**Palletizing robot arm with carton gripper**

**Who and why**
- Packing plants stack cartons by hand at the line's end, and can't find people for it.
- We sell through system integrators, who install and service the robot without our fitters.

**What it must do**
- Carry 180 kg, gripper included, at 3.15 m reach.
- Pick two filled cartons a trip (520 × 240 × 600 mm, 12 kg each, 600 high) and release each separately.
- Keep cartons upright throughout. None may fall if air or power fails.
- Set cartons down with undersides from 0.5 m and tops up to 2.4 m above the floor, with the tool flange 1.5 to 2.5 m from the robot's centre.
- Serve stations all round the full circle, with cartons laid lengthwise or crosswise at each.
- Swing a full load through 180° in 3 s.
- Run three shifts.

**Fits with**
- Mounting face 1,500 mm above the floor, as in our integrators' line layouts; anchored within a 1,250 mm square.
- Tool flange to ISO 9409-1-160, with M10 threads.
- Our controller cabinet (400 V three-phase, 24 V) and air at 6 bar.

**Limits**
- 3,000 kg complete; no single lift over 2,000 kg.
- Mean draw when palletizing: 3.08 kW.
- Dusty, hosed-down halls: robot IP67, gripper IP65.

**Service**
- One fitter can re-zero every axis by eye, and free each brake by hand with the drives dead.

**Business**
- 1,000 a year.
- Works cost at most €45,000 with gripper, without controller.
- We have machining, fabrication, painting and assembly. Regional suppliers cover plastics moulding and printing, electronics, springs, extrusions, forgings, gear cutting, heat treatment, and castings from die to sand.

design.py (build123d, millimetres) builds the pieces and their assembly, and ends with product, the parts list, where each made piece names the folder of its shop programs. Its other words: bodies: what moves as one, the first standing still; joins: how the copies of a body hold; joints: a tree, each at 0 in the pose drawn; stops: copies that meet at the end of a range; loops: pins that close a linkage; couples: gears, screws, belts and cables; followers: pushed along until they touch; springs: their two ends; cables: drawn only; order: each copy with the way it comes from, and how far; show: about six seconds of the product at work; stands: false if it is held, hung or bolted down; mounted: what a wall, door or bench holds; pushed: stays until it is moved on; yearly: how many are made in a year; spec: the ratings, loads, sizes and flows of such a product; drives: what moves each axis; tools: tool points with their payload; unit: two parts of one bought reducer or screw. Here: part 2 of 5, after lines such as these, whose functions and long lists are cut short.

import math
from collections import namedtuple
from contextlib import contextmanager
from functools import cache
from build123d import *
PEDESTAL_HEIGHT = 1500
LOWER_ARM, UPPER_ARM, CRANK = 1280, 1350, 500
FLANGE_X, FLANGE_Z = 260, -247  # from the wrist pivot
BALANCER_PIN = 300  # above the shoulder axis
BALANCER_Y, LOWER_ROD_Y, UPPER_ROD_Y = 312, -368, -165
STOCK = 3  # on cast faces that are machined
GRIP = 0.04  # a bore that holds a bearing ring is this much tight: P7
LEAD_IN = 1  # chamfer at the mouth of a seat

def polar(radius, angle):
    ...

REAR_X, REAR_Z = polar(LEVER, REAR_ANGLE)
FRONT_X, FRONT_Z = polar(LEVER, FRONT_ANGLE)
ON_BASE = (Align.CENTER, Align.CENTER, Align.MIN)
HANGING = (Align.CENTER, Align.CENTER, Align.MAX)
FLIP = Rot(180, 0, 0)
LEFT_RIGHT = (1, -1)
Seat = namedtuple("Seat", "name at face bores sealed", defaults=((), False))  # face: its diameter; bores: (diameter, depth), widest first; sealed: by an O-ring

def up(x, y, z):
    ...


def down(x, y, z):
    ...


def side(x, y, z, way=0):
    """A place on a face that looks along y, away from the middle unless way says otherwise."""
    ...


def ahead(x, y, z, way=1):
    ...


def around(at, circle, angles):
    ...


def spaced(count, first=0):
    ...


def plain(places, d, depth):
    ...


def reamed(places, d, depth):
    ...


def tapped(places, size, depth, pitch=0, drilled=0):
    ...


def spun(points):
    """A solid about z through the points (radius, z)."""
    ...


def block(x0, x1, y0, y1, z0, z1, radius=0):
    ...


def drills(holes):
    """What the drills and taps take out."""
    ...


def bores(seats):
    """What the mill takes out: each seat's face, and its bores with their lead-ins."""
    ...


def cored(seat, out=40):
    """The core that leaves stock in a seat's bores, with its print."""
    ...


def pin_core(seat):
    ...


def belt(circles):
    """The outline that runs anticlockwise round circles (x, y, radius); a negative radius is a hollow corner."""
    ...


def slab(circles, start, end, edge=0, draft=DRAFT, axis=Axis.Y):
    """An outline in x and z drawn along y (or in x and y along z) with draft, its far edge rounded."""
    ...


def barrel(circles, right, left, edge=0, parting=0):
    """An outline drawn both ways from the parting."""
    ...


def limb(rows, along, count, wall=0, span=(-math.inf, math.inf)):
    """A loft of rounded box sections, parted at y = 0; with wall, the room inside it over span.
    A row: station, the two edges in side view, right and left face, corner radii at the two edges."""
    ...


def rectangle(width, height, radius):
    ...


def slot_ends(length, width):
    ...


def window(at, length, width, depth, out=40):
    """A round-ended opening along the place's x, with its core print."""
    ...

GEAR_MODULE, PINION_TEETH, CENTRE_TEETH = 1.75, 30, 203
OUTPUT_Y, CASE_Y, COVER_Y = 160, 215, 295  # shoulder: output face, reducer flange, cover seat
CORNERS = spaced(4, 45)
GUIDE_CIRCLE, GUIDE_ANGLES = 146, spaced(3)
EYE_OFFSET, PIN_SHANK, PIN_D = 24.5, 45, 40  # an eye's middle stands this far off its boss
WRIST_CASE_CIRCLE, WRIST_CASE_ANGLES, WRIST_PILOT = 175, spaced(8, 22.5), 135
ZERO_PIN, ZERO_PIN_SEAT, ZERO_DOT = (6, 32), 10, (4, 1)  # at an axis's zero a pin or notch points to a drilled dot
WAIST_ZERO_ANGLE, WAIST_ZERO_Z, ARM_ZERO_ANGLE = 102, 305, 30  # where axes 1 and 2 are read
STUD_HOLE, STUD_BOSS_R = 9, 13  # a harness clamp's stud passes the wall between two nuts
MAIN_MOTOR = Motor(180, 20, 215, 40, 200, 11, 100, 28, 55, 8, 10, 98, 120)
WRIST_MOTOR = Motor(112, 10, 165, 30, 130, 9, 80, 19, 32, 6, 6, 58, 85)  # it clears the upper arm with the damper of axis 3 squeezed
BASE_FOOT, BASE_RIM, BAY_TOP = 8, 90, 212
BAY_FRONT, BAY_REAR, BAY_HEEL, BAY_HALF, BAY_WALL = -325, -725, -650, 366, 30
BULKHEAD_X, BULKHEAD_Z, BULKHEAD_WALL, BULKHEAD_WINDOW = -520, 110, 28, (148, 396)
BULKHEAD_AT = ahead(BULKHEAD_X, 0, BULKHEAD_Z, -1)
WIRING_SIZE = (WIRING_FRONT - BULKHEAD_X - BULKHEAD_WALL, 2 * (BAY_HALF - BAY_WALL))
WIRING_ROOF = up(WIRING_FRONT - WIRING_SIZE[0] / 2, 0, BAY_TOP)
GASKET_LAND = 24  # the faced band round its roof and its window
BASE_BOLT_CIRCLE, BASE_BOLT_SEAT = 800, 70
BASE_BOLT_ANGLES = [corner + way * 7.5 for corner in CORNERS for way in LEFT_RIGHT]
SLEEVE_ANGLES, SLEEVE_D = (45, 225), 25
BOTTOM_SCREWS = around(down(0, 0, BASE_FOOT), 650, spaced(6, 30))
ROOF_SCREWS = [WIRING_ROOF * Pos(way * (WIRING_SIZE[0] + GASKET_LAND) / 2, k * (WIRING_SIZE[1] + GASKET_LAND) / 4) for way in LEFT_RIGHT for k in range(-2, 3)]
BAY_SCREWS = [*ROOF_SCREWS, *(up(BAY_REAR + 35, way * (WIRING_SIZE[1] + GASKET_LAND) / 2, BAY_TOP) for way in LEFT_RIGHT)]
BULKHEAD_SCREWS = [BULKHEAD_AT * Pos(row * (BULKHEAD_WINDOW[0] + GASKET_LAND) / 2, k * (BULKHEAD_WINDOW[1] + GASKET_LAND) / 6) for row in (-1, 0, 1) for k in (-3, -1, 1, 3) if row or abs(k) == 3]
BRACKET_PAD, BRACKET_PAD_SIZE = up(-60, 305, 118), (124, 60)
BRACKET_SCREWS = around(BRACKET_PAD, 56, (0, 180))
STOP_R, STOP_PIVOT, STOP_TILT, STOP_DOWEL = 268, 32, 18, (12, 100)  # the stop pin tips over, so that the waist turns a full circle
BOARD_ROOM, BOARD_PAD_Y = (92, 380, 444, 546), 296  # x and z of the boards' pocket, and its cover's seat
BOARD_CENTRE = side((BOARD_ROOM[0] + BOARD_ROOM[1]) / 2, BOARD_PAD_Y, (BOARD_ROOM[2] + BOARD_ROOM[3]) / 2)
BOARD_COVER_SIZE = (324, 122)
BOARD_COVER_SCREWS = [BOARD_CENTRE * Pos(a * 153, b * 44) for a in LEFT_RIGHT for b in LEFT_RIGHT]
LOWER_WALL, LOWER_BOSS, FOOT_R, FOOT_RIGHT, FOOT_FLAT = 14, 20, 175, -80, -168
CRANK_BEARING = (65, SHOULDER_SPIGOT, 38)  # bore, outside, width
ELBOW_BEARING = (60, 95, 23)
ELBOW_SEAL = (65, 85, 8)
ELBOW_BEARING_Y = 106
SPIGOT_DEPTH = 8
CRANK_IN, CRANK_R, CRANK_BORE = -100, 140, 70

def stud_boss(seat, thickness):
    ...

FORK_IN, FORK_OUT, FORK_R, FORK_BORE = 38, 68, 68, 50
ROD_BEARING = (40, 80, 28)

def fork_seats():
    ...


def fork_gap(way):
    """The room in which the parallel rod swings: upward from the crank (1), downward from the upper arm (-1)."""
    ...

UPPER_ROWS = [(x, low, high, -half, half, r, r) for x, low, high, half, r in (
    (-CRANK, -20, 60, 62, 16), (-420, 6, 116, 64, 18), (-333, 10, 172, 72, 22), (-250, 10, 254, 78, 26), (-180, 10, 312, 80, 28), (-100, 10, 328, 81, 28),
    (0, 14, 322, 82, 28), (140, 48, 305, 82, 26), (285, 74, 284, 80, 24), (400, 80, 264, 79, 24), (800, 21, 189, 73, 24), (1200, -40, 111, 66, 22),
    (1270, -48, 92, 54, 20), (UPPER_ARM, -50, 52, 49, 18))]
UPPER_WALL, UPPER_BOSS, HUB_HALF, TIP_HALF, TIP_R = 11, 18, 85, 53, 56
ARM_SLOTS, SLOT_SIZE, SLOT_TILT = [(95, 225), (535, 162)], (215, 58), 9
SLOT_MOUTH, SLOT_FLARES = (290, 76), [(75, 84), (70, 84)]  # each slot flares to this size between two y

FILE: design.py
ELBOW_SEAT_D, ELBOW_LOCK_Y, HUB_R = 58, 45, 64  # each shaft is pressed in, and a set screw stands in its groove
HUB_SEATS = [Seat("elbow shaft seat", side(0, way * HUB_HALF, 0), 130, [(ELBOW_SEAT_D, HUB_HALF + 1)]) for way in LEFT_RIGHT]
TIP_SEATS = [Seat("wrist shaft seat", side(UPPER_ARM, way * TIP_HALF, 0), 116, [(PIN_D, PIN_SHANK + 3)]) for way in LEFT_RIGHT]
TAIL_SEATS = fork_seats()
UPPER_CLAMPS = [(360, 190, 83), (360, 150, 83), (1135, 20, 71), (1135, 60, 71), (-120, 150, 84)]  # x, z and half width at the dress pack's bosses; the first takes the harness clamp
UPPER_CLAMP_SEATS = [side(x, way * half, z) for x, z, half in UPPER_CLAMPS for way in LEFT_RIGHT]
UPPER_CLAMP_HOLES = plain(UPPER_CLAMP_SEATS[:1], STUD_HOLE, 20) + tapped(UPPER_CLAMP_SEATS[1:], 8, 18)
HARNESS_WINDOWS, HARNESS_WINDOW_SIZE = [down(-205, 0, 11), Pos(1190, 0, -38) * Rot(0, 8, 0) * FLIP], (150, 64)  # where it comes in, and where it leaves
UPPER_HOLES = [*tapped([down(0, way * ELBOW_LOCK_Y, -HUB_R) for way in LEFT_RIGHT], 10, 39),
               *tapped([side(x, y, z) for x, y, z in ((685, 75, 96), (692, 75, 137), (1182, 67, 9), (1192, 67, 70))], 6, 14)]


@cache
def upper_arm_form():
    with BuildPart() as form:
        add(limb(UPPER_ROWS, Axis.X, 48))
        add(barrel([(0, 0, HUB_R - 4), (200, 112, 45), (-130, 70, 45)], -68, 68, 14))
        add(barrel([(0, 0, HUB_R)], -HUB_HALF - STOCK, HUB_HALF + STOCK))
        add(barrel([(-CRANK, 0, FORK_R - 2)], -FORK_OUT - STOCK, FORK_OUT + STOCK, 8))
        add(barrel([(UPPER_ARM, 0, TIP_R)], -TIP_HALF - STOCK, TIP_HALF + STOCK))
        add([stud_boss(seat, 10) for seat in UPPER_CLAMP_SEATS])
        for (x, z), depths in zip(ARM_SLOTS, SLOT_FLARES):
            flare = Solid.make_loft([Pos(0, 0, y) * belt(slot_ends(*size)) for y, size in zip(depths, ((SLOT_SIZE[0] - 4, SLOT_SIZE[1] - 2), SLOT_MOUTH))], True)
            add([side(x, 0, z, way) * Rot(0, 0, way * SLOT_TILT) * flare for way in LEFT_RIGHT], mode=Mode.SUBTRACT)
    return form.part


@cache
def upper_arm_rooms():
    with BuildPart() as rooms:
        add(limb(UPPER_ROWS, Axis.X, 48, UPPER_WALL, (-350, 1280)))
        add([slab([(0, 0, 56)], -100, 100, draft=0), stud_boss(UPPER_CLAMP_SEATS[0], UPPER_BOSS)], mode=Mode.SUBTRACT)
        add([slab([(x, 0, r)], -half - 30, half + 30, draft=0) for x, r, half in ((0, ELBOW_SEAT_D / 2 - STOCK, HUB_HALF), (UPPER_ARM, 14, TIP_HALF))])
        add(barrel([(-392, 84, 24), (-335, 95, 45)], -50, 50, 12))
        add([window(side(x, 90, z) * Rot(0, 0, SLOT_TILT), *SLOT_SIZE, 220) for x, z in ARM_SLOTS])
        add([window(at, *HARNESS_WINDOW_SIZE, 30) for at in HARNESS_WINDOWS])
        add(window(up(-245, 0, 258) * Rot(0, -43, 0), 130, 60, 30))
        add(fork_gap(-1))
        add([cored(seat) for seat in TAIL_SEATS])
    return rooms.part


def make_upper_arm():
    with BuildPart() as arm:
        add(upper_arm_form())
        add(upper_arm_rooms(), mode=Mode.SUBTRACT)
        add(bores(HUB_SEATS + TIP_SEATS + TAIL_SEATS), mode=Mode.SUBTRACT)
        add(drills(UPPER_HOLES + UPPER_CLAMP_HOLES), mode=Mode.SUBTRACT)
    return arm.part


# ---------------------------------------------------------------- elbow link: origin on the elbow axis
LINK_IN, LINK_OUT, LINK_HUB_IN, LINK_HUB_OUT, LINK_HUB_R = -238, -285, -165, -295, 66
LINK_PARTING = LINK_OUT + 12  # the inside of its skin
LINK_BEARING, LINK_SEAL = (50, 80, 20), (85, 100, 9)
LINK_SHOULDERS = (-198, -248)
LINK_OUTLINE = [(0, 20, 46), (FRONT_X, FRONT_Z, 30), (REAR_X, REAR_Z, 30)]
LINK_POCKETS = [[(-190, 205, 10), (-330, 170, 10), (-170, 85, 10)], [(110, 250, 10), (-145, 212, 10), (-125, 75, 10), (100, 100, 10)], [(270, 272, 10), (152, 256, 10), (142, 130, 10)]]
LINK_SEATS = [Seat("inner bearing seat", side(0, LINK_HUB_IN, 0, 1), 140, [(LINK_SEAL[1], LINK_SEAL[2] + 2), (LINK_BEARING[1] - GRIP, LINK_HUB_IN - LINK_SHOULDERS[0])]),
              Seat("front pin seat", side(FRONT_X, UPPER_ROD_Y - EYE_OFFSET, FRONT_Z, 1), 104, [(PIN_D, PIN_SHANK + 3)]),
              Seat("outer bearing seat", side(0, LINK_HUB_OUT, 0), 140, [(LINK_BEARING[1] - GRIP, LINK_SHOULDERS[1] - LINK_HUB_OUT)]),
              Seat("rear pin seat", side(REAR_X, LOWER_ROD_Y + EYE_OFFSET, REAR_Z), 104, [(PIN_D, PIN_SHANK + 3)])]
LINK_CLAMP_HOLES = plain([side(x, LINK_OUT, z) for x, z in ((-290, 168), (-200, 175), (-100, 100), (70, 115), (165, 185), (230, 255))], 6.8, 16)


@cache
def elbow_link_form():
    with BuildPart() as form:
        add(barrel(LINK_OUTLINE, LINK_OUT, LINK_IN, 6, LINK_PARTING))
        add([slab(pocket, LINK_IN + 1, LINK_PARTING, 5, draft=3) for pocket in LINK_POCKETS], mode=Mode.SUBTRACT)
        add([slab(pocket, LINK_OUT - 1, LINK_OUT + 3, draft=45) for pocket in LINK_POCKETS[::2]], mode=Mode.SUBTRACT)
        add(slab([(-5, 190, 22), (-50, 183, 22)], LINK_OUT - 1, LINK_PARTING, draft=5), mode=Mode.SUBTRACT)  # lifting slot
        add(barrel([(0, 0, LINK_HUB_R)], LINK_HUB_OUT - STOCK, LINK_HUB_IN + STOCK, 5, LINK_PARTING))
        add(barrel([(FRONT_X, FRONT_Z, 50)], LINK_OUT - 3, UPPER_ROD_Y - EYE_OFFSET + STOCK, 6, LINK_PARTING))
        add(barrel([(REAR_X, REAR_Z, 48)], LOWER_ROD_Y + EYE_OFFSET - STOCK, LINK_IN + 3, 6, LINK_PARTING))
    return form.part


def elbow_link_rooms():
    return Compound([slab([(0, 0, LINK_BEARING[1] / 2 - 4)], LINK_HUB_OUT - 30, LINK_HUB_IN + 30, draft=0), *map(pin_core, LINK_SEATS[1::2])])


def make_elbow_link():
    with BuildPart() as link:
        add(elbow_link_form())
        add(elbow_link_rooms(), mode=Mode.SUBTRACT)
        add(bores(LINK_SEATS) + drills(LINK_CLAMP_HOLES), mode=Mode.SUBTRACT)
    return link.part


# ---------------------------------------------------------------- wrist housing: origin on the wrist pivot
POT_R, POT_UNDER, POT_TOP = 104, -160, -105
WRIST_EAR_IN, WRIST_EAR_OUT, WRIST_EAR_R = 58, 132, 54
WRIST_SIDE_IN, WRIST_SIDE_OUT = 96, 122
WRIST_BEARING, WRIST_SEAL = (40, 68, 19), (50, 68, 8)
WRIST_RING_Y, WRIST_GROOVE = 88, (71, 2.65)  # DIN 472 68 x 2.5
WRIST_SIDE = [(0, 0, 48), (170, -137, 20), (320, -137, 20), (320, -120, 16)]
WRIST_TOWER = [(FRONT_X, FRONT_Z, 42), (85, 45, -40), (60, -20, 14), (175, -130, 16), (318, -130, 16)]
TOWER_POCKET, TOWER_POCKET_DEPTH = [(308, 152, 22), (182, 2, 20), (182, -92, 20), (285, -92, 20)], 8
EAR_BOSSES = [side(-WRIST_EAR_R - 12, way * (WRIST_EAR_OUT - 4), -8) for way in LEFT_RIGHT]  # the tool that presses the shafts in is screwed to them
WRIST_EAR_SEATS = [Seat("pivot bearing seat", side(0, way * WRIST_EAR_OUT, 0), 116, [(WRIST_BEARING[1] - GRIP, WRIST_EAR_OUT - WRIST_EAR_IN + 2)]) for way in LEFT_RIGHT]
WRIST_PLUG_SEATS = [Seat("plug seat", side(FLANGE_X, way * (WRIST_SIDE_OUT - 1), -136), 22) for way in LEFT_RIGHT]
TOWER_SEAT = Seat("levelling pin seat", side(FRONT_X, UPPER_ROD_Y + EYE_OFFSET, FRONT_Z), 104, [(PIN_D, PIN_SHANK + 7)])
WRIST_REDUCER_SEAT = Seat("reducer seat", down(FLANGE_X, 0, POT_UNDER), 216, [(WRIST_PILOT, 16)], True)
WRIST_MOTOR_SEAT = Seat("motor seat", up(FLANGE_X, 0, POT_TOP), 160, [(WRIST_MOTOR.pilot, 26)])
MAST_SCREWS = [ahead(FLANGE_X + POT_R + 4, y, -128) for y in (10, 60)]
ZERO_PLATE = ahead(FLANGE_X + POT_R + 4, -38, -136)
ZERO_PLATE_SCREWS = around(ZERO_PLATE, 22, (90, 270))
WRIST_SIDE_CLAMPS = plain([side(x, way * WRIST_SIDE_OUT, z) for x, z in ((85, -40), (150, -75)) for way in LEFT_RIGHT] + [side(x, -WRIST_SIDE_OUT, z) for x, z in ((310, 190), (300, 0))], 6.8, 28)
WRIST_CLAMP_SEAT = WRIST_SIDE_CLAMPS[0].at  # the harness's last clamp takes its pull off the plugs
WRIST_HOLES = [*tapped(around(WRIST_REDUCER_SEAT.at, WRIST_CASE_CIRCLE, WRIST_CASE_ANGLES), 8, 17), *tapped(around(WRIST_MOTOR_SEAT.at, WRIST_MOTOR.circle, CORNERS), 8, 15, drilled=18),
               *tapped([seat.at for seat in WRIST_PLUG_SEATS], 12, 15, 1.5, 62), *tapped(MAST_SCREWS + EAR_BOSSES, 8, 12), *tapped(ZERO_PLATE_SCREWS, 4, 8)]
WRIST_STUD_HOLE = plain([WRIST_CLAMP_SEAT], STUD_HOLE, 28)


@cache
def wrist_housing_form():
    with BuildPart() as form:
        add(barrel(WRIST_SIDE, -WRIST_SIDE_OUT, WRIST_SIDE_OUT, 8))
        add(slab(WRIST_TOWER, 0, -WRIST_SIDE_OUT + 2, 6))
        add(slab([(FRONT_X, FRONT_Z, 51)], 0, UPPER_ROD_Y + EYE_OFFSET - STOCK, 4))
        add(barrel([(0, 0, WRIST_EAR_R + 3)], -WRIST_EAR_OUT - STOCK, WRIST_EAR_OUT + STOCK, 5))
        with Locations((FLANGE_X, 0, POT_UNDER - STOCK)):
            Cylinder(POT_R, POT_TOP - POT_UNDER + 2 * STOCK, align=ON_BASE)
        add(block(FLANGE_X, FLANGE_X + POT_R + 4, -64, 82, -150, -107, 4))  # pad for the hose mast and the zero mark
        add([at * slab([(0, 0, 19)], 4 - WRIST_EAR_OUT, 0, 3, axis=Axis.Z) for at in EAR_BOSSES])
        add(slab(TOWER_POCKET, -WRIST_SIDE_OUT - 1, TOWER_POCKET_DEPTH - WRIST_SIDE_OUT, 4, draft=40), mode=Mode.SUBTRACT)
    return form.part


@cache
def wrist_housing_rooms():
    floor = POT_TOP + STOCK
    with BuildPart() as rooms:
        add(slab([(430, 370, 0), (-90, 370, 0), (-90, -190, 0), (FLANGE_X - POT_R - 2, -190, 0), (FLANGE_X - POT_R + 10, floor - 12, -12), (430, floor, 0)], -WRIST_SIDE_IN, WRIST_SIDE_IN, draft=0))
        for way in LEFT_RIGHT:
            add(slab([(0, 0, WRIST_EAR_R + 6)], way * WRIST_EAR_IN, way * WRIST_SIDE_OUT, draft=0), mode=Mode.SUBTRACT)
        add(slab([(FRONT_X, FRONT_Z, 54)], -WRIST_SIDE_IN + 4, -WRIST_SIDE_OUT, draft=0), mode=Mode.SUBTRACT)
        add([cored(seat) for seat in (*WRIST_EAR_SEATS, WRIST_MOTOR_SEAT, WRIST_REDUCER_SEAT._replace(bores=[(WRIST_PILOT, 22)]))])
    return rooms.part


def make_wrist_housing():
    with BuildPart() as housing:
        add(wrist_housing_form())
        add(wrist_housing_rooms(), mode=Mode.SUBTRACT)
        add(bores([*WRIST_EAR_SEATS, *WRIST_PLUG_SEATS, TOWER_SEAT, WRIST_REDUCER_SEAT, WRIST_MOTOR_SEAT]), mode=Mode.SUBTRACT)
        with Locations(*[side(0, way * WRIST_RING_Y, 0) for way in LEFT_RIGHT]):
            Cylinder(WRIST_GROOVE[0] / 2, WRIST_GROOVE[1], align=ON_BASE, mode=Mode.SUBTRACT)
        add(drills(WRIST_HOLES + WRIST_STUD_HOLE + WRIST_SIDE_CLAMPS), mode=Mode.SUBTRACT)
    return housing.part


# ---------------------------------------------------------------- turned pieces
# Each stands on z = 0. outside and inside: (diameter, z at which it ends); threads: (size, pitch, from, to);
# groove: (diameter of the face that it is cut in, diameter of its floor, from, to); cone: its second step tapers from the first.
Turned = namedtuple("Turned", "outside inside threads holes edge groove cone", defaults=((), (), (), 0.8, (), False))
PRESS, SNUG = 0.06, 0.01  # on a shaft: pressed in, under a bearing
BALANCER_BOSS_Y = BALANCER_Y - EYE_OFFSET
NEEDLE_BEARING, EYE_SEAL, SUPPORT_WASHER = (45, 62, 20), (52, 72, 5), (40.2, 70, 3)  # the bearing's outer ring tilts in its sleeve, and follows a pin that bends
NEEDLE_RING = (PIN_D, NEEDLE_BEARING[0], 20.5)
PIN_COLLAR = EYE_OFFSET - NEEDLE_RING[2] / 2 - SUPPORT_WASHER[2]


def eye_end(z):
    """Collar, bearing seat, relief and thread of a pin that carries an eye, from the boss at z."""
    return [(EYE_SEAL[0], z + PIN_COLLAR), (PIN_D + SNUG, z + 36), (PIN_D - 2.4, z + 39), (PIN_D, z + 49)], (PIN_D, 1.5, z + 39, z + 49)


ELBOW_TIP_Y = 5
ELBOW_SPACER_LENGTH = 12
ELBOW_NUT_Y = ELBOW_BEARING_Y + ELBOW_BEARING[2] + ELBOW_SPACER_LENGTH
ELBOW_ROOT = [(d, y - ELBOW_TIP_Y) for d, y in (
    (ELBOW_SEAT_D + PRESS, HUB_HALF), (ELBOW_SEAL[0], ELBOW_BEARING_Y - 2), (ELBOW_BEARING[0] + SNUG, ELBOW_NUT_Y - 4), (56.8, ELBOW_NUT_Y), (60, ELBOW_NUT_Y + 13))]
ELBOW_THREAD = (60, 2, ELBOW_NUT_Y - ELBOW_TIP_Y, ELBOW_NUT_Y + 13 - ELBOW_TIP_Y)
ELBOW_GROOVE = (ELBOW_SEAT_D, ELBOW_SEAT_D - 4, ELBOW_LOCK_Y - ELBOW_TIP_Y - 5.5, ELBOW_LOCK_Y - ELBOW_TIP_Y + 5.5)
LINK_RING_Y, LINK_NUT_Y = 160, LINK_BEARING[2] - LINK_SHOULDERS[1]
BALANCER_END = eye_end(BALANCER_BOSS_Y - ELBOW_TIP_Y)
BALANCER_SHAFT = Turned([*ELBOW_ROOT, (55, BALANCER_BOSS_Y - ELBOW_TIP_Y), *BALANCER_END[0]], threads=[ELBOW_THREAD, BALANCER_END[1]], groove=ELBOW_GROOVE)
LINK_SHAFT = Turned([*ELBOW_ROOT, *((d, y - ELBOW_TIP_Y) for d, y in ((55, LINK_RING_Y), (LINK_BEARING[0] + SNUG, LINK_NUT_Y - 2), (47.6, LINK_NUT_Y + 1), (50, LINK_NUT_Y + 13)))],
                    threads=[ELBOW_THREAD, (50, 1.5, LINK_NUT_Y + 1 - ELBOW_TIP_Y, LINK_NUT_Y + 13 - ELBOW_TIP_Y)], groove=ELBOW_GROOVE)
EYE_PIN = Turned([(PIN_D + PRESS, PIN_SHANK), *eye_end(PIN_SHANK)[0]], threads=[eye_end(PIN_SHANK)[1]])
WRIST_TIP_Y, WRIST_NUT_Y = TIP_HALF - PIN_SHANK, WRIST_RING_Y + 2.5 + WRIST_BEARING[2]
WRIST_SHAFT = Turned([(d, y - WRIST_TIP_Y) for d, y in ((PIN_D + PRESS, TIP_HALF), (WRIST_SEAL[0], WRIST_RING_Y - WRIST_BEARING[2]), (PIN_D + SNUG, WRIST_NUT_Y - 2), (PIN_D - 2.4, WRIST_NUT_Y + 1), (PIN_D, WRIST_NUT_Y + 11))],
                     threads=[(PIN_D, 1.5, WRIST_NUT_Y + 1 - WRIST_TIP_Y, WRIST_NUT_Y + 11 - WRIST_TIP_Y)])
ROD_SHAFT_TIP = FORK_OUT - 1
ROD_SHAFT = Turned([(ROD_BEARING[0] + SNUG, ROD_SHAFT_TIP + ROD_BEARING[2] / 2), (FORK_BORE + PRESS, ROD_SHAFT_TIP + FORK_OUT), (62, ROD_SHAFT_TIP + FORK_OUT + 5)], holes=tapped([down(0, 0, 0)], 10, 20))
THRUST_BUSH = Turned([(FORK_BORE - 0.06, FORK_OUT - ROD_BEARING[2] / 2 + 0.4)], [(ROD_BEARING[0] + 0.1, FORK_OUT - ROD_BEARING[2] / 2 + 0.4)])
COVER_WASHER, COUNTERSINK_M10 = Turned([(68, 7.5)], [(11, 7.5)]), 22.4
JOURNAL_TIP_Y = -150
CRANK_JOURNAL = Turned([(d, y - JOURNAL_TIP_Y) for d, y in ((CRANK_BORE + PRESS, CRANK_IN + 4), (80, FOOT_RIGHT), (CRANK_BEARING[0] + 3 * SNUG, OUTPUT_Y - SPIGOT_DEPTH - 1))])
SPACER_TUBE = (76.2, 4.76, OUTPUT_Y - SPIGOT_DEPTH - FOOT_RIGHT - 2 * CRANK_BEARING[2])  # diameter, wall, length
ELBOW_SPACER = Turned([(75, ELBOW_SPACER_LENGTH)], [(60.1, ELBOW_SPACER_LENGTH)])
LINK_RING_LENGTH = -LINK_SHOULDERS[0] - LINK_BEARING[2] - LINK_RING_Y
LINK_RING = Turned([(LINK_SEAL[0], LINK_RING_LENGTH - 2), (60, LINK_RING_LENGTH)], [(50.1, LINK_RING_LENGTH)], edge=0.5)
GUIDE_SLEEVE = Turned([(SLEEVE_D - 0.1, 15), (SLEEVE_D - 2.4, 18), (SLEEVE_D + PRESS, 36)], [(12, 36)])
STOP_PIN_TAIL = 42
# Tipped, it bears on the mouth and the wall of its seat. It holds the drive's peak torque; in a crash it bends before a casting breaks, and is changed.
# It takes 12 kJ before its tip can pass under the lug; the waist brings 10 kJ at full speed, load and reach.
STOP_PIN = Turned([(54, 90), (34, 206)], holes=plain([ahead(27, 0, STOP_PIN_TAIL)], STOP_DOWEL[0] + 0.2, 56), cone=True)
CABLE_GUIDE = Turned([(162, 8), (112, 18)], [(90, 18)], holes=plain(around(up(0, 0, 8), GUIDE_CIRCLE, GUIDE_ANGLES), 6.6, 10), edge=2)
DISC_D, DISC_THICK, DISC_RIM, DISC_RECESS, DISC_CIRCLE, OUTPUT_6_CIRCLE = 200, 34, 25, (100, 8), 160, 72  # ISO 9409-1-160-6-M10
DISC_SCREW_SEATS = around(down(0, 0, 23), OUTPUT_6_CIRCLE, spaced(6))
DISC_COUNTERBORE = 23
TOOL_DISC = Turned([(DISC_D, DISC_RIM), (122, DISC_THICK)], [DISC_RECESS, (30, DISC_THICK)],
                   holes=[*tapped(around(down(0, 0, 0), DISC_CIRCLE, spaced(6, 30)), 10, 17, drilled=20), *reamed(around(down(0, 0, 0), DISC_CIRCLE, [0]), 10, 14), *plain(DISC_SCREW_SEATS, 15, 14)])
CENTRING_RING = Turned([(DISC_RECESS[0] - 0.06, 12.8)], [(80, 12.8)])
DISC_ZERO_DOT = plain([ahead(DISC_D / 2, 0, DISC_RIM - 7)], *ZERO_DOT)

BALANCER_LENGTH = LOWER_ARM - BALANCER_PIN  # between the eyes, with the arm upright
BARREL_D, BARREL_WALL, PISTON_ROD_D, PISTON_ROD_BORE = 203.2, 4.76, 76, 63.5
BARREL_BORE = 194  # cylinder tube, cold-drawn to within 0.1 in its bore, then honed H9 and greased
BARREL_SPIGOT = BARREL_BORE - 0.15
EYE_R, EYE_HALF, EYE_NECK, EYE_NECK_D = 50, 21, 62, 40
EYE_SPIGOT, WELD_BEVEL = (28.2, 12), 3.5  # the spigot centres the eye and backs its weld
EYE_SOCKET = (EYE_SPIGOT[0] + 0.2, EYE_SPIGOT[1] + 1)
LID_TOP, LID_UNDER, BARREL_TOP, BARREL_BOTTOM, COVER_BOTTOM, SPRING_SEAT, PISTON_Z = 935, 919, 925, 277, 267, 281, 898  # along the balancer from its lower eye
# Two packs in series give 22.7 N/mm: 6.4 kN with the arm upright and 13.4 kN at full reach, where they take 4 kN m off axis 2.
# The wire is chrome-silicon steel, shot-peened and preset. It sees 800 MPa at most, a range of 230 in a pallet move and of 420 in the full stroke.
# Outside diameter, wire and active coils of a pack's three springs, the middle one wound left-handed
OUTER_SPRING, MIDDLE_SPRING, INNER_SPRING = (188, 16, 6), (150, 13, 7.5), (118, 10, 9.5)
SPRING_PRELOAD = 140  # free less fitted length
OUTER_PILOT, MIDDLE_PILOT, INNER_PILOT = (outside - 2 * wire - 1 for outside, wire, _ in (OUTER_SPRING, MIDDLE_SPRING, INNER_SPRING))
GUIDE_PLATE, SPRING_STEP, GUIDE_HUB, COVER_HUB = 8, 3, 14, 22  # each spring stands on the step that centres the next larger one
OUTER_FITTED = (PISTON_Z - SPRING_SEAT - GUIDE_PLATE) / 2
MIDDLE_FITTED = OUTER_FITTED - 2 * SPRING_STEP
INNER_FITTED = MIDDLE_FITTED - 2 * SPRING_STEP
GUIDE_RING, GUIDE_RING_Z, SNAP_WIRE = (PISTON_ROD_D, 80, 25), 6.4, 3.2  # it is slit, and is changed from outside, behind a snap ring DIN 7993
PISTON_BAND, PISTON_D, PISTON_RIM = (BARREL_BORE - 5.3, BARREL_BORE - 0.3, 9.7), BARREL_BORE - 3, 16
PISTON_VENT_CIRCLE = 83  # the air passes the piston between rod and inner spring


def spring_pilots(z, hub=GUIDE_HUB):
    return [(OUTER_PILOT, z + SPRING_STEP), (MIDDLE_PILOT, z + 2 * SPRING_STEP), (INNER_PILOT, z + hub)]


def spring_pilots_under(z):
    return [(INNER_PILOT, z - 2 * SPRING_STEP), (MIDDLE_PILOT, z - SPRING_STEP), (OUTER_PILOT, z)]

BALANCER_COVER = Turned([(208, BARREL_BOTTOM - COVER_BOTTOM), (BARREL_SPIGOT, SPRING_SEAT - COVER_BOTTOM), *spring_pilots(SPRING_SEAT - COVER_BOTTOM, COVER_HUB)],
                        [(GUIDE_RING[1], GUIDE_RING_Z + GUIDE_RING[2] + 0.2), (PISTON_ROD_D + 1.4, SPRING_SEAT - COVER_BOTTOM + COVER_HUB)],
                        edge=0.5, groove=(GUIDE_RING[1], GUIDE_RING[1] + SNAP_WIRE, GUIDE_RING_Z - SNAP_WIRE - 0.2, GUIDE_RING_Z))
PLUG_LENGTH, PLUG_HEAD = 44, 8  # its fillet weld stays inside the rod's diameter
ROD_PLUG = Turned([(PISTON_ROD_BORE - 0.5, PLUG_LENGTH - PLUG_HEAD), (PISTON_ROD_D - 8, PLUG_LENGTH)], [(0, PLUG_LENGTH - EYE_SOCKET[1]), (EYE_SOCKET[0], PLUG_LENGTH)],
                  holes=tapped([up(0, 0, PLUG_LENGTH - EYE_SOCKET[1])], 20, 36), edge=0.5)
PISTON_SEAT = EYE_SPIGOT[1] + GUIDE_HUB
PISTON_BAND_Z = PISTON_SEAT + 3
PISTON = Turned([EYE_SPIGOT, *spring_pilots_under(PISTON_SEAT), (PISTON_D, PISTON_SEAT + PISTON_RIM)], [(21, PISTON_SEAT - 5), (33, PISTON_SEAT + PISTON_RIM)],
                holes=plain(around(up(0, 0, PISTON_SEAT + PISTON_RIM), PISTON_VENT_CIRCLE, spaced(6)), 8, PISTON_RIM + GUIDE_HUB + 1),
                edge=0.5, groove=(PISTON_D, PISTON_BAND[0], PISTON_BAND_Z, PISTON_BAND_Z + PISTON_BAND[2] + 0.2))
SPRING_GUIDE = Turned([*spring_pilots_under(GUIDE_HUB), (188, GUIDE_HUB + GUIDE_PLATE), *spring_pilots(GUIDE_HUB + GUIDE_PLATE)],
                      [(PISTON_ROD_D + 0.5, 2 * GUIDE_HUB + GUIDE_PLATE)])


def contour(steps, edge, outward=1):
    """The points (radius, z) along one side of a turned piece, with its sharp corners chamfered."""
    points, z0 = [], 0
    for k, (d, z1) in enumerate(steps):
        for z, way, other in ((z0, 1, k - 1), (z1, -1, k + 1)):
            drop = outward * (d - steps[other][0]) / 2 if 0 <= other < len(steps) else edge
            corner = [(d / 2 - outward * edge, z), (d / 2, z + way * edge)] if d and drop >= edge else [(d / 2, z)]
            points += corner[::way]
        z0 = z1
    return points


def outer_contour(piece):
    return [(r, z) for r, z in contour(piece.outside, piece.edge) if not (piece.cone and z == piece.outside[0][1])]


def turned(piece):
    inside = contour(piece.inside or [(0, piece.outside[-1][1])], piece.edge, -1)
    with BuildPart() as part:
        with BuildSketch(Plane.XZ):
            Polygon(*outer_contour(piece), *inside[::-1], align=None)
            if piece.groove:
                face, floor, start, end = piece.groove
                with Locations((face / 2, (start + end) / 2)):
                    Rectangle(abs(face - floor), end - start, mode=Mode.SUBTRACT)
        revolve(axis=Axis.Z)
        if piece.holes:
            add(drills(piece.holes), mode=Mode.SUBTRACT)
    return part.part


def ring(bore, outside, length):
    with BuildPart() as part:
        with BuildSketch():
            Circle(outside / 2)
            Circle(bore / 2, mode=Mode.SUBTRACT)
        extrude(amount=length)
    return part.part


def tube(outside, wall, length):
    return ring(outside - 2 * wall, outside, length)


def make_balancer_shaft():
    return turned(BALANCER_SHAFT)


def make_link_shaft():
    return turned(LINK_SHAFT)


def make_eye_pin():
    return turned(EYE_PIN)


def make_wrist_shaft():
    return turned(WRIST_SHAFT)


def make_rod_shaft():
    return turned(ROD_SHAFT)


def make_thrust_bush():
    return turned(THRUST_BUSH)


def make_cover_washer():
    with BuildPart() as washer:
        add(turned(COVER_WASHER))
        with Locations((0, 0, COVER_WASHER.outside[0][1])):
            CounterSinkHole(COVER_WASHER.inside[0][0] / 2, COUNTERSINK_M10 / 2, counter_sink_angle=90)
    return washer.part


def make_crank_journal():
    return turned(CRANK_JOURNAL)


def make_spacer_sleeve():
    return tube(*SPACER_TUBE)


def make_elbow_spacer():
    return turned(ELBOW_SPACER)


def make_link_support_ring():
    return turned(LINK_RING)


def make_guide_sleeve():
    return turned(GUIDE_SLEEVE)


def make_stop_pin():
    return turned(STOP_PIN)


def make_cable_guide():
    return turned(CABLE_GUIDE)


def make_tool_disc():
    with BuildPart() as disc:
        add(turned(TOOL_DISC))
        with Locations(*DISC_SCREW_SEATS):
            Cylinder(DISC_COUNTERBORE / 2, 20, align=ON_BASE, mode=Mode.SUBTRACT)
        add(drills(DISC_ZERO_DOT), mode=Mode.SUBTRACT)
    return disc.part


def make_centring_ring():
    return turned(CENTRING_RING)


def make_balancer_cover():
    return turned(BALANCER_COVER)


def make_piston_rod_plug():
    return turned(ROD_PLUG)


def make_spring_piston():
    return turned(PISTON)


def make_spring_guide():
    return turned(SPRING_GUIDE)


def make_outer_spring():
    return tube(*OUTER_SPRING[:2], OUTER_FITTED)


def make_middle_spring():
    return tube(*MIDDLE_SPRING[:2], MIDDLE_FITTED)


def make_inner_spring():
    return tube(*INNER_SPRING[:2], INNER_FITTED)


BARREL_TUBE = (BARREL_D, BARREL_WALL, BARREL_TOP - BARREL_BOTTOM)
PISTON_ROD_LENGTH = PISTON_Z - GUIDE_HUB - EYE_NECK - 2 * PLUG_HEAD
LOWER_ROD_TUBE, UPPER_ROD_TUBE = ((38.1, 4.76, length - 2 * EYE_NECK) for length in (LOWER_ARM, UPPER_ARM))


def make_balancer_barrel():
    return ring(BARREL_BORE, BARREL_D, BARREL_TUBE[2])


def make_piston_rod():
    return ring(PISTON_ROD_BORE, PISTON_ROD_D, PISTON_ROD_LENGTH)


def make_lower_levelling_rod():
    return tube(*LOWER_ROD_TUBE)


def make_upper_levelling_rod():
    return tube(*UPPER_ROD_TUBE)


# ---------------------------------------------------------------- forged eye of the levelling rods and the piston rod: its neck points along x
FORGE_DRAFT, FORGE_STOCK = 7, 1.5
EYE_SEATS = [Seat("bearing seat", up(0, 0, EYE_HALF), 106, [(EYE_SEAL[1], EYE_HALF - NEEDLE_BEARING[2] / 2), (NEEDLE_BEARING[1] - GRIP, EYE_HALF + NEEDLE_BEARING[2] / 2 + 1)]),
             Seat("seal seat", down(0, 0, -EYE_HALF), 106, [(EYE_SEAL[1], EYE_HALF - NEEDLE_BEARING[2] / 2)])]


@cache
def eye_form():
    high, lean, pocket = EYE_HALF + FORGE_STOCK, math.tan(math.radians(FORGE_DRAFT)), NEEDLE_BEARING[1] / 2 - FORGE_STOCK
    half = [(0, 3), (pocket - 6, 3), (pocket - 2.5, 6), (pocket, high), (EYE_R - high * lean - 3, high), (EYE_R - (high - 4) * lean, high - 4)]
    end = EYE_NECK + EYE_SPIGOT[1] + FORGE_STOCK
    with BuildPart() as form:
        add(spun([*half, (EYE_R, 0), *((r, -z) for r, z in half[::-1])]))
        wedge = slab([(end + EYE_NECK_D / 2 * lean, 0, 0), (end - 5 * lean, 25, 0), (38, 25, 0), (38, -25, 0), (end - 5 * lean, -25, 0)], -25, 25, draft=0)
        add(ahead(0, 0, 0) * Solid.make_cylinder(EYE_NECK_D / 2, end + 5) & wedge)
    return form.part


def make_rod_eye():
    spigot, length, neck = EYE_SPIGOT[0] / 2, EYE_SPIGOT[1], EYE_NECK_D / 2
    with BuildPart() as eye:
        add(eye_form())
        add(bores(EYE_SEATS), mode=Mode.SUBTRACT)
        add(ahead(EYE_NECK, 0, 0) * spun([(0, length), (spigot - LEAD_IN, length), (spigot, length - LEAD_IN), (spigot, 0), (neck - WELD_BEVEL, 0),
                                          (neck + 1, -WELD_BEVEL - 1), (neck + 1, 2 * length), (0, 2 * length)]), mode=Mode.SUBTRACT)
    return eye.part


# ---------------------------------------------------------------- balancer lid, cast in one with its ear: it stands on z = 0
LID_THICK, LID_SPIGOT, LID_EYE_Z = LID_TOP - LID_UNDER, BARREL_TOP - LID_UNDER, BALANCER_LENGTH - LID_UNDER
LID_RIM, LID_CROWN_R, LID_EAR_FOOT, LID_EAR_HALF = 11, 84, 72, 25.5
LID_SEATS = [seat._replace(at=side(0, 0, LID_EYE_Z, 1) * seat.at, face=80) for seat in EYE_SEATS]
LID_HOLES = tapped([up(0, 66, LID_THICK)], 12, LID_THICK + 4)  # for the unloading screw, and for grease


@cache
def lid_form():
    with BuildPart() as form:
        add(slab([(0, LID_EYE_Z, EYE_R), (-LID_EAR_FOOT, LID_SPIGOT, 0), (LID_EAR_FOOT, LID_SPIGOT, 0)], -EYE_R, EYE_R, draft=0))
        add(slab(rectangle(BARREL_D, 2 * LID_EAR_HALF, 0), LID_SPIGOT, 2 * LID_EYE_Z, axis=Axis.Z), mode=Mode.INTERSECT)
        fillet([edge for edge in form.edges() if abs(edge.center().Y) > EYE_HALF and edge.center().Z > LID_THICK], 4)
        add([slab([(0, 0, BARREL_D / 2 + STOCK)], 0, z, axis=Axis.Z) for z in (-STOCK, LID_RIM)])
        add(slab([(0, 0, LID_CROWN_R)], LID_RIM, LID_THICK, draft=45, axis=Axis.Z))
        fillet(form.faces().filter_by(Plane.XY).sort_by(Axis.Z)[-1].inner_wires()[0].edges(), 3)
    return form.part


def make_balancer_lid():
    spigot, rim = BARREL_SPIGOT / 2, BARREL_D / 2
    with BuildPart() as lid:
        add(lid_form())
        add(spun([(0, 0), (spigot - LEAD_IN, 0), (spigot, LEAD_IN), (spigot, LID_SPIGOT), (rim - WELD_BEVEL, LID_SPIGOT), (rim, LID_SPIGOT + WELD_BEVEL),
                  (rim, 2 * LID_EYE_Z), (0, 2 * LID_EYE_Z)]), mode=Mode.INTERSECT)  # the spigot backs the weld, whose bevel is open all round
        add(bores(LID_SEATS) + drills(LID_HOLES), mode=Mode.SUBTRACT)
    return lid.part


# ---------------------------------------------------------------- waist pinion
PINION_FACE, BACKLASH, KEY_HEIGHT = 28, 0.12, 3
PINION_WASHER = (11, 34, 3)
WAIST_PINION = Turned([(GEAR_MODULE * (PINION_TEETH + 2), PINION_FACE), (44, 62)], [(PINION_WASHER[1] + 2, 15), (MAIN_MOTOR.shaft + 0.02, 62)], edge=0.5)


def teeth(count, steps):
    """The outline of an involute spur gear, with a tooth on +x."""
    pitch = GEAR_MODULE * count / 2
    base, root, tip = pitch * math.cos(math.radians(20)), pitch - 1.25 * GEAR_MODULE, pitch + GEAR_MODULE

    def involute(r):
        angle = math.acos(min(base / r, 1))
        return math.tan(angle) - angle

    half = (math.pi * GEAR_MODULE / 2 - BACKLASH) / (2 * pitch) + involute(pitch)
    flank = [(r := root + (tip - root) * k / steps, math.degrees(half - involute(r))) for k in range(steps + 1)]
    tooth = [(r, -a) for r, a in flank] + flank[::-1]
    return Face(Wire.make_polygon([polar(r, middle + a) for middle in spaced(count) for r, a in tooth]))


def keyway(motor, z0, z1):
    return block(0, motor.shaft / 2 + KEY_HEIGHT + 0.3, -motor.key / 2, motor.key / 2, z0, z1)


def make_waist_pinion():
    with BuildPart() as pinion:
        add(turned(WAIST_PINION))
        extrude(teeth(PINION_TEETH, 5), amount=70, mode=Mode.INTERSECT)
        add(keyway(MAIN_MOTOR, -1, 70), mode=Mode.SUBTRACT)
    return pinion.part


# ---------------------------------------------------------------- plates
# outline: corners (x, y, radius) in the flat; holes: (x, y, diameter); windows: (x, y, width, height, radius); drilled: holes made in the jig.
Plate = namedtuple("Plate", "thickness outline holes windows drilled", defaults=((), (), ()))
SHEET, BULKHEAD_THICK = 3.04, 4.76
FOAM, LIMITER_D = 2.38, 12  # a washer in each hole of a gasket limits its squeeze to a third


def seen_from(origin, places, d):
    """Holes of diameter d at the places, in the flat of a plate that lies at origin."""
    return [(*tuple((origin.inverse() * at).position)[:2], d) for at in places]


def grid(x, y, width, height):
    return [(x + a * width / 2, y + b * height / 2) for a in LEFT_RIGHT for b in LEFT_RIGHT]


def blank(piece):
    with BuildSketch() as sketch:
        add(Face(belt(piece.outline) if len(piece.outline) > 1 else Wire.make_circle(piece.outline[0][2])))
        for x, y, d in piece.holes:
            with Locations((x, y)):
                Circle(d / 2, mode=Mode.SUBTRACT)
        for x, y, width, height, radius in piece.windows:
            with Locations((x, y)):
                RectangleRounded(width, height, radius, mode=Mode.SUBTRACT)
    return sketch.sketch


def plate(piece):
    with BuildPart() as part:
        extrude(blank(piece), amount=piece.thickness)
        if piece.drilled:
            add(drills(piece.drilled), mode=Mode.SUBTRACT)
    return part.part


Bend = namedtuple("Bend", "at angle radius span")  # it begins at the place's origin, and what lies along the place's x folds up; span: along its y
K_FACTOR = 0.43


def allowance(piece, bend):
    return math.radians(abs(bend.angle)) * (bend.radius + K_FACTOR * piece.thickness)


def folded(piece, bends):
    t = piece.thickness
    zones = [bend.at * block(0, allowance(piece, bend), *bend.span, -1, t + 1) for bend in bends]
    flats = list(plate(piece).cut(*zones).solids())
    with BuildPart() as part:
        for bend in bends:
            length, hinge = allowance(piece, bend), Axis((0, 0, t + bend.radius), (0, -1, 0)) if bend.angle > 0 else Axis((0, 0, -bend.radius), (0, 1, 0))
            flange = next(flat for flat in flats if flat.is_inside((bend.at * Pos(length + 0.5, sum(bend.span) / 2, t / 2)).position))
            flats.remove(flange)
            section = Face(Wire.make_polygon([(0, bend.span[0], 0), (0, bend.span[1], 0), (0, bend.span[1], t), (0, bend.span[0], t)]))
            add(bend.at * Solid.revolve(section, abs(bend.angle), hinge))
            add(bend.at * (Pos(-length, 0, 0) * bend.at.inverse() * flange).rotate(hinge, abs(bend.angle)))
        add(flats)
    return part.part


TOP_SIZE, TOP_THICK, FLOOR_SIZE, FLOOR_THICK, GUSSET_THICK = 880, 29, 1100, 25.4, 12.7
COLUMN_TUBE = (609.6, 24.61, PEDESTAL_HEIGHT - TOP_THICK - FLOOR_THICK)  # 24 inch pipe, schedule 60, so that the gussets' ends don't flex its wall
# The top is faced, and all its holes are cut, after welding. One guide sleeve enters a round hole and the other an oval one; both are blind
TOP_PLATE = Plate(TOP_THICK, rectangle(TOP_SIZE, TOP_SIZE, 12), [(0, 0, 400)], drilled=tapped(around(up(0, 0, TOP_THICK), BASE_BOLT_CIRCLE, BASE_BOLT_ANGLES), 24, TOP_THICK + 7))
SLEEVE_HOLE, SLEEVE_SLOT = (Rot(0, 0, angle) * up(BASE_BOLT_CIRCLE / 2, 0, TOP_THICK) for angle in SLEEVE_ANGLES)
SLEEVE_DEPTH, SLEEVE_SLOT_LENGTH = 20, SLEEVE_D + 4
FLOOR_PLATE = Plate(FLOOR_THICK, rectangle(FLOOR_SIZE, FLOOR_SIZE, 40), [(0, 0, 400)],
                    drilled=plain(around(up(0, 0, FLOOR_THICK), 1060, spaced(8, 22.5)), 28, FLOOR_THICK + 2))  # M24 floor anchors


def gusset(reach, drop):
    return Plate(GUSSET_THICK, [(12, 0, 0), (reach, 0, 0), (reach, 12, 0), (10, drop, 0), (0, drop, 0), (0, 12, 0)])


def gasket(origin, opening, radius, screws):
    return Plate(FOAM, rectangle(*(size + 2 * GASKET_LAND for size in opening), 6), seen_from(origin, screws, LIMITER_D), [(0, 0, *opening, radius)])


BAY_GASKET, CONNECTOR_GASKET = gasket(WIRING_ROOF, WIRING_SIZE, 3, ROOF_SCREWS), gasket(BULKHEAD_AT, BULKHEAD_WINDOW, 12, BULKHEAD_SCREWS)
CORNER_GUSSET, SIDE_GUSSET = gusset(285, 260), gusset(125, 230)
BOTTOM_PLATE_AT, BAY_COVER_AT = down(0, 0, BASE_FOOT), up((BAY_FRONT + BAY_REAR) / 2 - 4, 0, BAY_TOP)
BOTTOM_PLATE = Plate(SHEET, [(0, 0, 340)], seen_from(BOTTOM_PLATE_AT, BOTTOM_SCREWS, 7))
BAY_COVER = Plate(SHEET, rectangle(BAY_FRONT - BAY_REAR, 2 * BAY_HALF - 4, 10), seen_from(BAY_COVER_AT, BAY_SCREWS, 7))
CONNECTORS_Y, CONNECTOR_SCREWS, CONNECTOR_CUTOUT, AIR_INLET_Y, AIR_INLET_D = (62, -62), (32, 103), (35, 86), -150, 24
DRAIN_OUTLET, PLATE_EARTH = (-50, -170), (40, 170)
CONNECTOR_PLATE = Plate(BULKHEAD_THICK, CONNECTOR_GASKET.outline, [*seen_from(BULKHEAD_AT, BULKHEAD_SCREWS, 7), *((*p, AIR_INLET_D + 0.5) for p in ((0, AIR_INLET_Y), DRAIN_OUTLET))],
                        [(0, y, *CONNECTOR_CUTOUT, 3) for y in CONNECTORS_Y],
                        [*tapped([up(*p, BULKHEAD_THICK) for y in CONNECTORS_Y for p in grid(0, y, *CONNECTOR_SCREWS)], 4, 7), *tapped([up(*PLATE_EARTH, BULKHEAD_THICK)], 6, 8)])
Board = namedtuple("Board", "x y width height")  # its middle on the board cover
MEASUREMENT_BOARD, BRAKE_BOARD = Board(-80, 0, 110, 84), Board(58, -18, 130, 48)
BOARD_THICK, BOARD_INSET, STANDOFF_D, STANDOFF_LENGTH = 1.6, 5, 4.2, 10
BUTTON_X, BUTTON_Y, BUTTON_PITCH, GUARD_SCREW_SPAN = 55, 30, 22, 108
BUTTONS = [(BUTTON_PITCH * (k - 1.5), 0) for k in range(4)]
# Where the sockets stand on the boards.
RESOLVER_SOCKETS, BRAKE_SOCKETS, BUTTON_SOCKETS = ([(x, y) for x, _ in BUTTONS] for y in (30, 15, -15))
BUS_SOCKET, BATTERY_SOCKET, BRAKE_SUPPLY_SOCKET = (30, -31), (44, -8), (-52, 0)


def board_holes(board):
    return grid(0, 0, board.width - 2 * BOARD_INSET, board.height - 2 * BOARD_INSET)


STANDOFFS = [(board.x + x, board.y + y) for board in (MEASUREMENT_BOARD, BRAKE_BOARD) for x, y in board_holes(board)]
BOARD_COVER = Plate(BULKHEAD_THICK, rectangle(*BOARD_COVER_SIZE, 10),
                    [*seen_from(BOARD_CENTRE, BOARD_COVER_SCREWS, 7), *((BUTTON_X + x, BUTTON_Y, 12.2) for x, _ in BUTTONS)],
                    drilled=[*plain([up(x, y, BULKHEAD_THICK) for x, y in STANDOFFS], STANDOFF_D, 7), *tapped(around(up(BUTTON_X, BUTTON_Y, BULKHEAD_THICK), GUARD_SCREW_SPAN, (0, 180)), 3, 7)])
BOARD_GASKET = Plate(FOAM, BOARD_COVER.outline, seen_from(BOARD_CENTRE, BOARD_COVER_SCREWS, LIMITER_D), [(0, 0, BOARD_ROOM[1] - BOARD_ROOM[0], BOARD_ROOM[3] - BOARD_ROOM[2], 8)])
BUTTON_GUARD = Plate(8, rectangle(126, 46, 18), [(x, y, 16) for x, y in BUTTONS], drilled=plain(around(up(0, 0, 8), GUARD_SCREW_SPAN, (0, 180)), 3.4, 10))
NOTCH_Y = -ZERO_PLATE.position.Y  # the blade is cranked under the mast, so that its notch lies in the wrist's middle plane
ZERO_MARK_PLATE = Plate(SHEET, [(90, NOTCH_Y - 2, 0), (84, NOTCH_Y, 0), (90, NOTCH_Y + 2, 0), (84, NOTCH_Y + 8, 6), (56, NOTCH_Y + 8, 6), (16, 18, 0), (-6, 16, 2), (-6, -16, 2), (20, -12, 6), (84, NOTCH_Y - 8, 6)],
                        seen_from(ZERO_PLATE, ZERO_PLATE_SCREWS, 4.5))
# The waist's zero mark bracket: its foot lies on the pad, and its blade folds up along y.
ZERO_BRACKET = Plate(4.76, [(54, -16, 6), (60, 50, 0), (22, 130, 0), (0, 225, 6), (-100, 212, 6), (-98, 175, 0), (-66, 150, 0), (-60, 50, 0), (-54, -16, 6)], seen_from(BRACKET_PAD, BRACKET_SCREWS, 9))
ZERO_BRACKET_BENDS = [Bend(Pos(0, 24) * Rot(0, 0, 90), 90, 6, (-60, 60))]
BLADE_Y = BRACKET_PAD.position.Y + ZERO_BRACKET_BENDS[0].at.position.Y + ZERO_BRACKET_BENDS[0].radius + ZERO_BRACKET.thickness
BLADE_PIN_HOLE = reamed([BRACKET_PAD.inverse() * side(polar(BLADE_Y - ZERO_PIN[1], WAIST_ZERO_ANGLE)[0], BLADE_Y, WAIST_ZERO_Z)], ZERO_PIN[0], 8)
# The hose mast: x runs up it, y across.
MAST_THICK, MAST_HEIGHT, HANGER_D, HANGER_SPAN, HANGER_HEIGHT = 6.35, 410, 7.938, 54, 220
MAST_AT = ahead(FLANGE_X + POT_R + 4 + MAST_THICK, 0, -128, -1)
JUNCTION_BOX, JUNCTION_AT, JUNCTION_SCREWS = (190, 100, 70), (275, 100), (210, 60)
MAST_CLAMP_AT = (330, 150)
HANGERS = [(MAST_HEIGHT + 72, 100), (MAST_HEIGHT + 95, 155)]
HANGER_HOLES = plain([up(x + way * HANGER_SPAN / 2, y, MAST_THICK) for x, y in HANGERS for way in LEFT_RIGHT], 8, 9)
HOSE_MAST = Plate(MAST_THICK, [(-10, 0, 8), (60, -8, 0), (160, 56, 0), (MAST_HEIGHT - 22, 56, 0), (MAST_HEIGHT - 8, 88, 0), (MAST_HEIGHT + 132, 96, 8), (MAST_HEIGHT + 132, 160, 8), (160, 168, 0), (60, 78, 0), (-10, 70, 8)],
                  seen_from(MAST_AT, MAST_SCREWS, 9),
                  drilled=[*HANGER_HOLES, *tapped([up(*p, MAST_THICK) for p in grid(*JUNCTION_AT, *JUNCTION_SCREWS)], 4, 8), *tapped([up(*MAST_CLAMP_AT, MAST_THICK)], 8, 9)])
HOSE_MAST_BENDS = [MAST_BEND := Bend(Pos(MAST_HEIGHT, 0), 72, 10, (88, 168))]
MAST_BEND_AXIS = MAST_BEND.at * Pos(0, 0, MAST_THICK + MAST_BEND.radius)
MAST_SHELF = MAST_BEND_AXIS * Rot(0, -MAST_BEND.angle, 0) * Pos(-allowance(HOSE_MAST, MAST_BEND), 0) * MAST_BEND_AXIS.inverse()  # from the flat to the folded end


def make_top_plate():
    with BuildPart() as top:
        add(plate(TOP_PLATE))
        with Locations(SLEEVE_HOLE):
            Cylinder(SLEEVE_D / 2, SLEEVE_DEPTH, align=HANGING, mode=Mode.SUBTRACT)
        add(window(SLEEVE_SLOT, SLEEVE_SLOT_LENGTH, SLEEVE_D, SLEEVE_DEPTH), mode=Mode.SUBTRACT)
    return top.part


def make_floor_plate():
    return plate(FLOOR_PLATE)


def make_column():
    return tube(*COLUMN_TUBE)


def make_corner_gusset():
    return plate(CORNER_GUSSET)


def make_side_gusset():
    return plate(SIDE_GUSSET)


def make_bottom_plate():
    return plate(BOTTOM_PLATE)


def make_bay_cover():
    return plate(BAY_COVER)


def make_bay_gasket():
    return plate(BAY_GASKET)


def make_connector_gasket():
    return plate(CONNECTOR_GASKET)


def make_connector_plate():
    return plate(CONNECTOR_PLATE)


def make_board_cover():
    return plate(BOARD_COVER)


def make_board_gasket():
    return plate(BOARD_GASKET)


def make_button_guard():
    return plate(BUTTON_GUARD)


def make_zero_mark_plate():
    return plate(ZERO_MARK_PLATE)


def make_zero_mark_bracket():
    with BuildPart() as bracket:
        add(folded(ZERO_BRACKET, ZERO_BRACKET_BENDS))
        add(drills(BLADE_PIN_HOLE), mode=Mode.SUBTRACT)
    return bracket.part


def make_hose_mast():
    return folded(HOSE_MAST, HOSE_MAST_BENDS)


def make_hose_hanger():
    half, leg = HANGER_SPAN / 2, HANGER_HEIGHT - HANGER_SPAN / 2
    with BuildPart() as hanger:
        with BuildLine(Plane.XZ):
            Line((-half, 0), (-half, leg))
            ThreePointArc((-half, leg), (0, HANGER_HEIGHT), (half, leg))
            Line((half, leg), (half, 0))
        with BuildSketch(), Locations((-half, 0)):
            Circle(HANGER_D / 2)
        sweep()
    return hanger.part


def bare_board(board):
    return plate(Plate(BOARD_THICK, rectangle(board.width, board.height, 0), [(x, y, 3.2) for x, y in board_holes(board)]))


def make_measurement_board():
    return bare_board(MEASUREMENT_BOARD)


def make_brake_release_board():
    return bare_board(BRAKE_BOARD)


# ---------------------------------------------------------------- carton gripper: origin on the tool flange, x from the fixed plate to the jaws
CARTON, CARTON_TOP, FIXED_X, ZONE_Y = (520, 240, 600), -100, -120, 125
JAW_X = FIXED_X + CARTON[0]
GRIPPER_TURN = 60  # on the tool disc, so that its hose and lead wind alike toward both ends of axis 6
ADAPTER = (FIXED_X, 130, -160, 160, -15, 0)
BEAM_WIDE, BEAM_HIGH, BEAM_END = 50.8, 50.8, 770
BEAM_UNDER = ADAPTER[4] - BEAM_HIGH
HEAD_BAR = (FIXED_X, FIXED_X + 31.75, -2 * ZONE_Y, 2 * ZONE_Y, ADAPTER[4] - 76.2, ADAPTER[4])
BEAM = (HEAD_BAR[1], BEAM_END, -BEAM_WIDE / 2, BEAM_WIDE / 2, BEAM_UNDER, ADAPTER[4])
TAIL_BAR = (BEAM_END + 10 - 101.6, BEAM_END + 10, -185, 185, ADAPTER[4], ADAPTER[4] + 25.4)
PANEL_WIDE, PANEL_HIGH, PANEL_SKIN, PANEL_DEEP, PANEL_RIBS = 248, 520, 6, 20, (-104, 0, 104)
RAIL_X, RAIL_LENGTH, RAIL_HIGH, RAIL_PITCH, RAIL_HOLES = 530, 280, 30, 60, 5
CARRIAGES_X, CARRIAGE_LENGTH, CARRIAGE_SPAN = (450, 540), 77.5, (36, 32)
CLAMP_Z, CLAMP_STROKE, CLAMP_OUT, CLAMP_SCREW_SPAN = -149, 100, 85, 46.5  # ISO 15552, bore 50
CLAMP_BODY, CLAMP_CAP, CLAMP_SQUARE = 106 + CLAMP_STROKE, 33, 65
CLAMP_X = BEAM_END - CLAMP_BODY
CYLINDER_PLATE = (BEAM_END, BEAM_END + 19.05, -34.925, 34.925, CLAMP_Z - 34, ADAPTER[4] - 1)
JAW_THICK, JAW_WIDE, JAW_BOTTOM = 9.53, 160, -555
JAW_BACK = JAW_X + JAW_THICK
CARRIER = (JAW_BACK + 1, 570, -50.8, 50.8, BEAM_UNDER - RAIL_HIGH - 12.7, BEAM_UNDER - RAIL_HIGH)
BRACE_Y, COUPLING_FLANGE, COUPLING_LENGTH, FOOT_SCREW_SPAN = 44, 12, 22, 44
HINGE_SIDE = 25.4
HINGE_BAR = (JAW_BACK, JAW_BACK + HINGE_SIDE, -JAW_WIDE / 2 - 1, JAW_WIDE / 2 + 1, JAW_BOTTOM, JAW_BOTTOM + HINGE_SIDE)
HOOK_PIVOT = (JAW_BACK + HINGE_SIDE / 2, JAW_BOTTOM + HINGE_SIDE / 2)
HOOK_PIN, HOOK_ANCHOR, HOOK_SWING = (28, -50), (10, 225), 74  # from the hook's pivot; degrees
HOOK_AT = ahead(JAW_X + 1, 0, HOOK_PIVOT[1])  # the hook's flat: x down from the pivot, y across
HOOK_LUG = (JAW_X + 1 + SHEET, HOOK_PIVOT[0] + HOOK_PIN[0] + 11, -4.7625, 4.7625, HOOK_PIVOT[1] + HOOK_PIN[1] - 12.7, HOOK_PIVOT[1] + HOOK_PIN[1] + 12.7)
VALVE_BOX, VALVE_X, VALVE_SCREW_SPAN = (80, 140, 66), BEAM_END - 40, 156

FLANGE_SCREWS = around(down(0, 0, ADAPTER[4]), DISC_CIRCLE, spaced(6, 30))
HEAD_SCREWS = [up((HEAD_BAR[0] + HEAD_BAR[1]) / 2, y, 0) for y in (-135, -70, 70, 135)]
BEAM_SCREWS = [up(x, 0, 0) for x in (-45, 35, 115)]
TAIL_SCREWS = [up(x, 0, TAIL_BAR[5]) for x in (BEAM_END - 70, BEAM_END - 20)]
PANEL_SCREWS = [ahead(FIXED_X - PANEL_SKIN, y, z, -1) for y in (-35, 35) for z in (-45, -78)]
TIE_SCREW = ahead(FIXED_X - PANEL_DEEP, 0, BEAM_UNDER + 13, -1)  # through panel and head bar into the beam's end
RAIL_SCREWS = [down(RAIL_X + RAIL_PITCH * (k - RAIL_HOLES // 2), 0, BEAM_UNDER - 9) for k in range(RAIL_HOLES)]
CYLINDER_PLATE_SCREWS = [ahead(CYLINDER_PLATE[1], y, z) for y, z in grid(0, BEAM_UNDER + BEAM_HIGH / 2, 28, 28)]
CYLINDER_SCREWS = [ahead(CYLINDER_PLATE[1], y, z) for y, z in grid(0, CLAMP_Z, CLAMP_SCREW_SPAN, CLAMP_SCREW_SPAN)]
CARRIAGE_SCREWS = [down(x, y, CARRIER[4]) for middle in CARRIAGES_X for x, y in grid(middle, 0, *CARRIAGE_SPAN)]
BRACE_SCREWS = [up(x, way * BRACE_Y, CARRIER[5]) for way in LEFT_RIGHT for x in (422, 488, 554)]
COUPLING_AT = ahead(JAW_BACK, 0, CLAMP_Z)
COUPLING_SCREWS = around(COUPLING_AT, FOOT_SCREW_SPAN, (90, 270))
SENSOR_SCREW_SPAN, SENSORS = 36, [ahead(HEAD_BAR[1], way * (2 * ZONE_Y - 30), HEAD_BAR[4] + 10) for way in LEFT_RIGHT]
SENSOR_SCREWS = [screw for at in SENSORS for screw in around(at, SENSOR_SCREW_SPAN, (90, 270))]
TRAY_SCREWS = [up(x, 0, ADAPTER[4]) for x in (210, 345, 480)]

HINGE_SCREWS = [ahead(HINGE_BAR[1], way * 45, HOOK_PIVOT[1]) for way in LEFT_RIGHT]
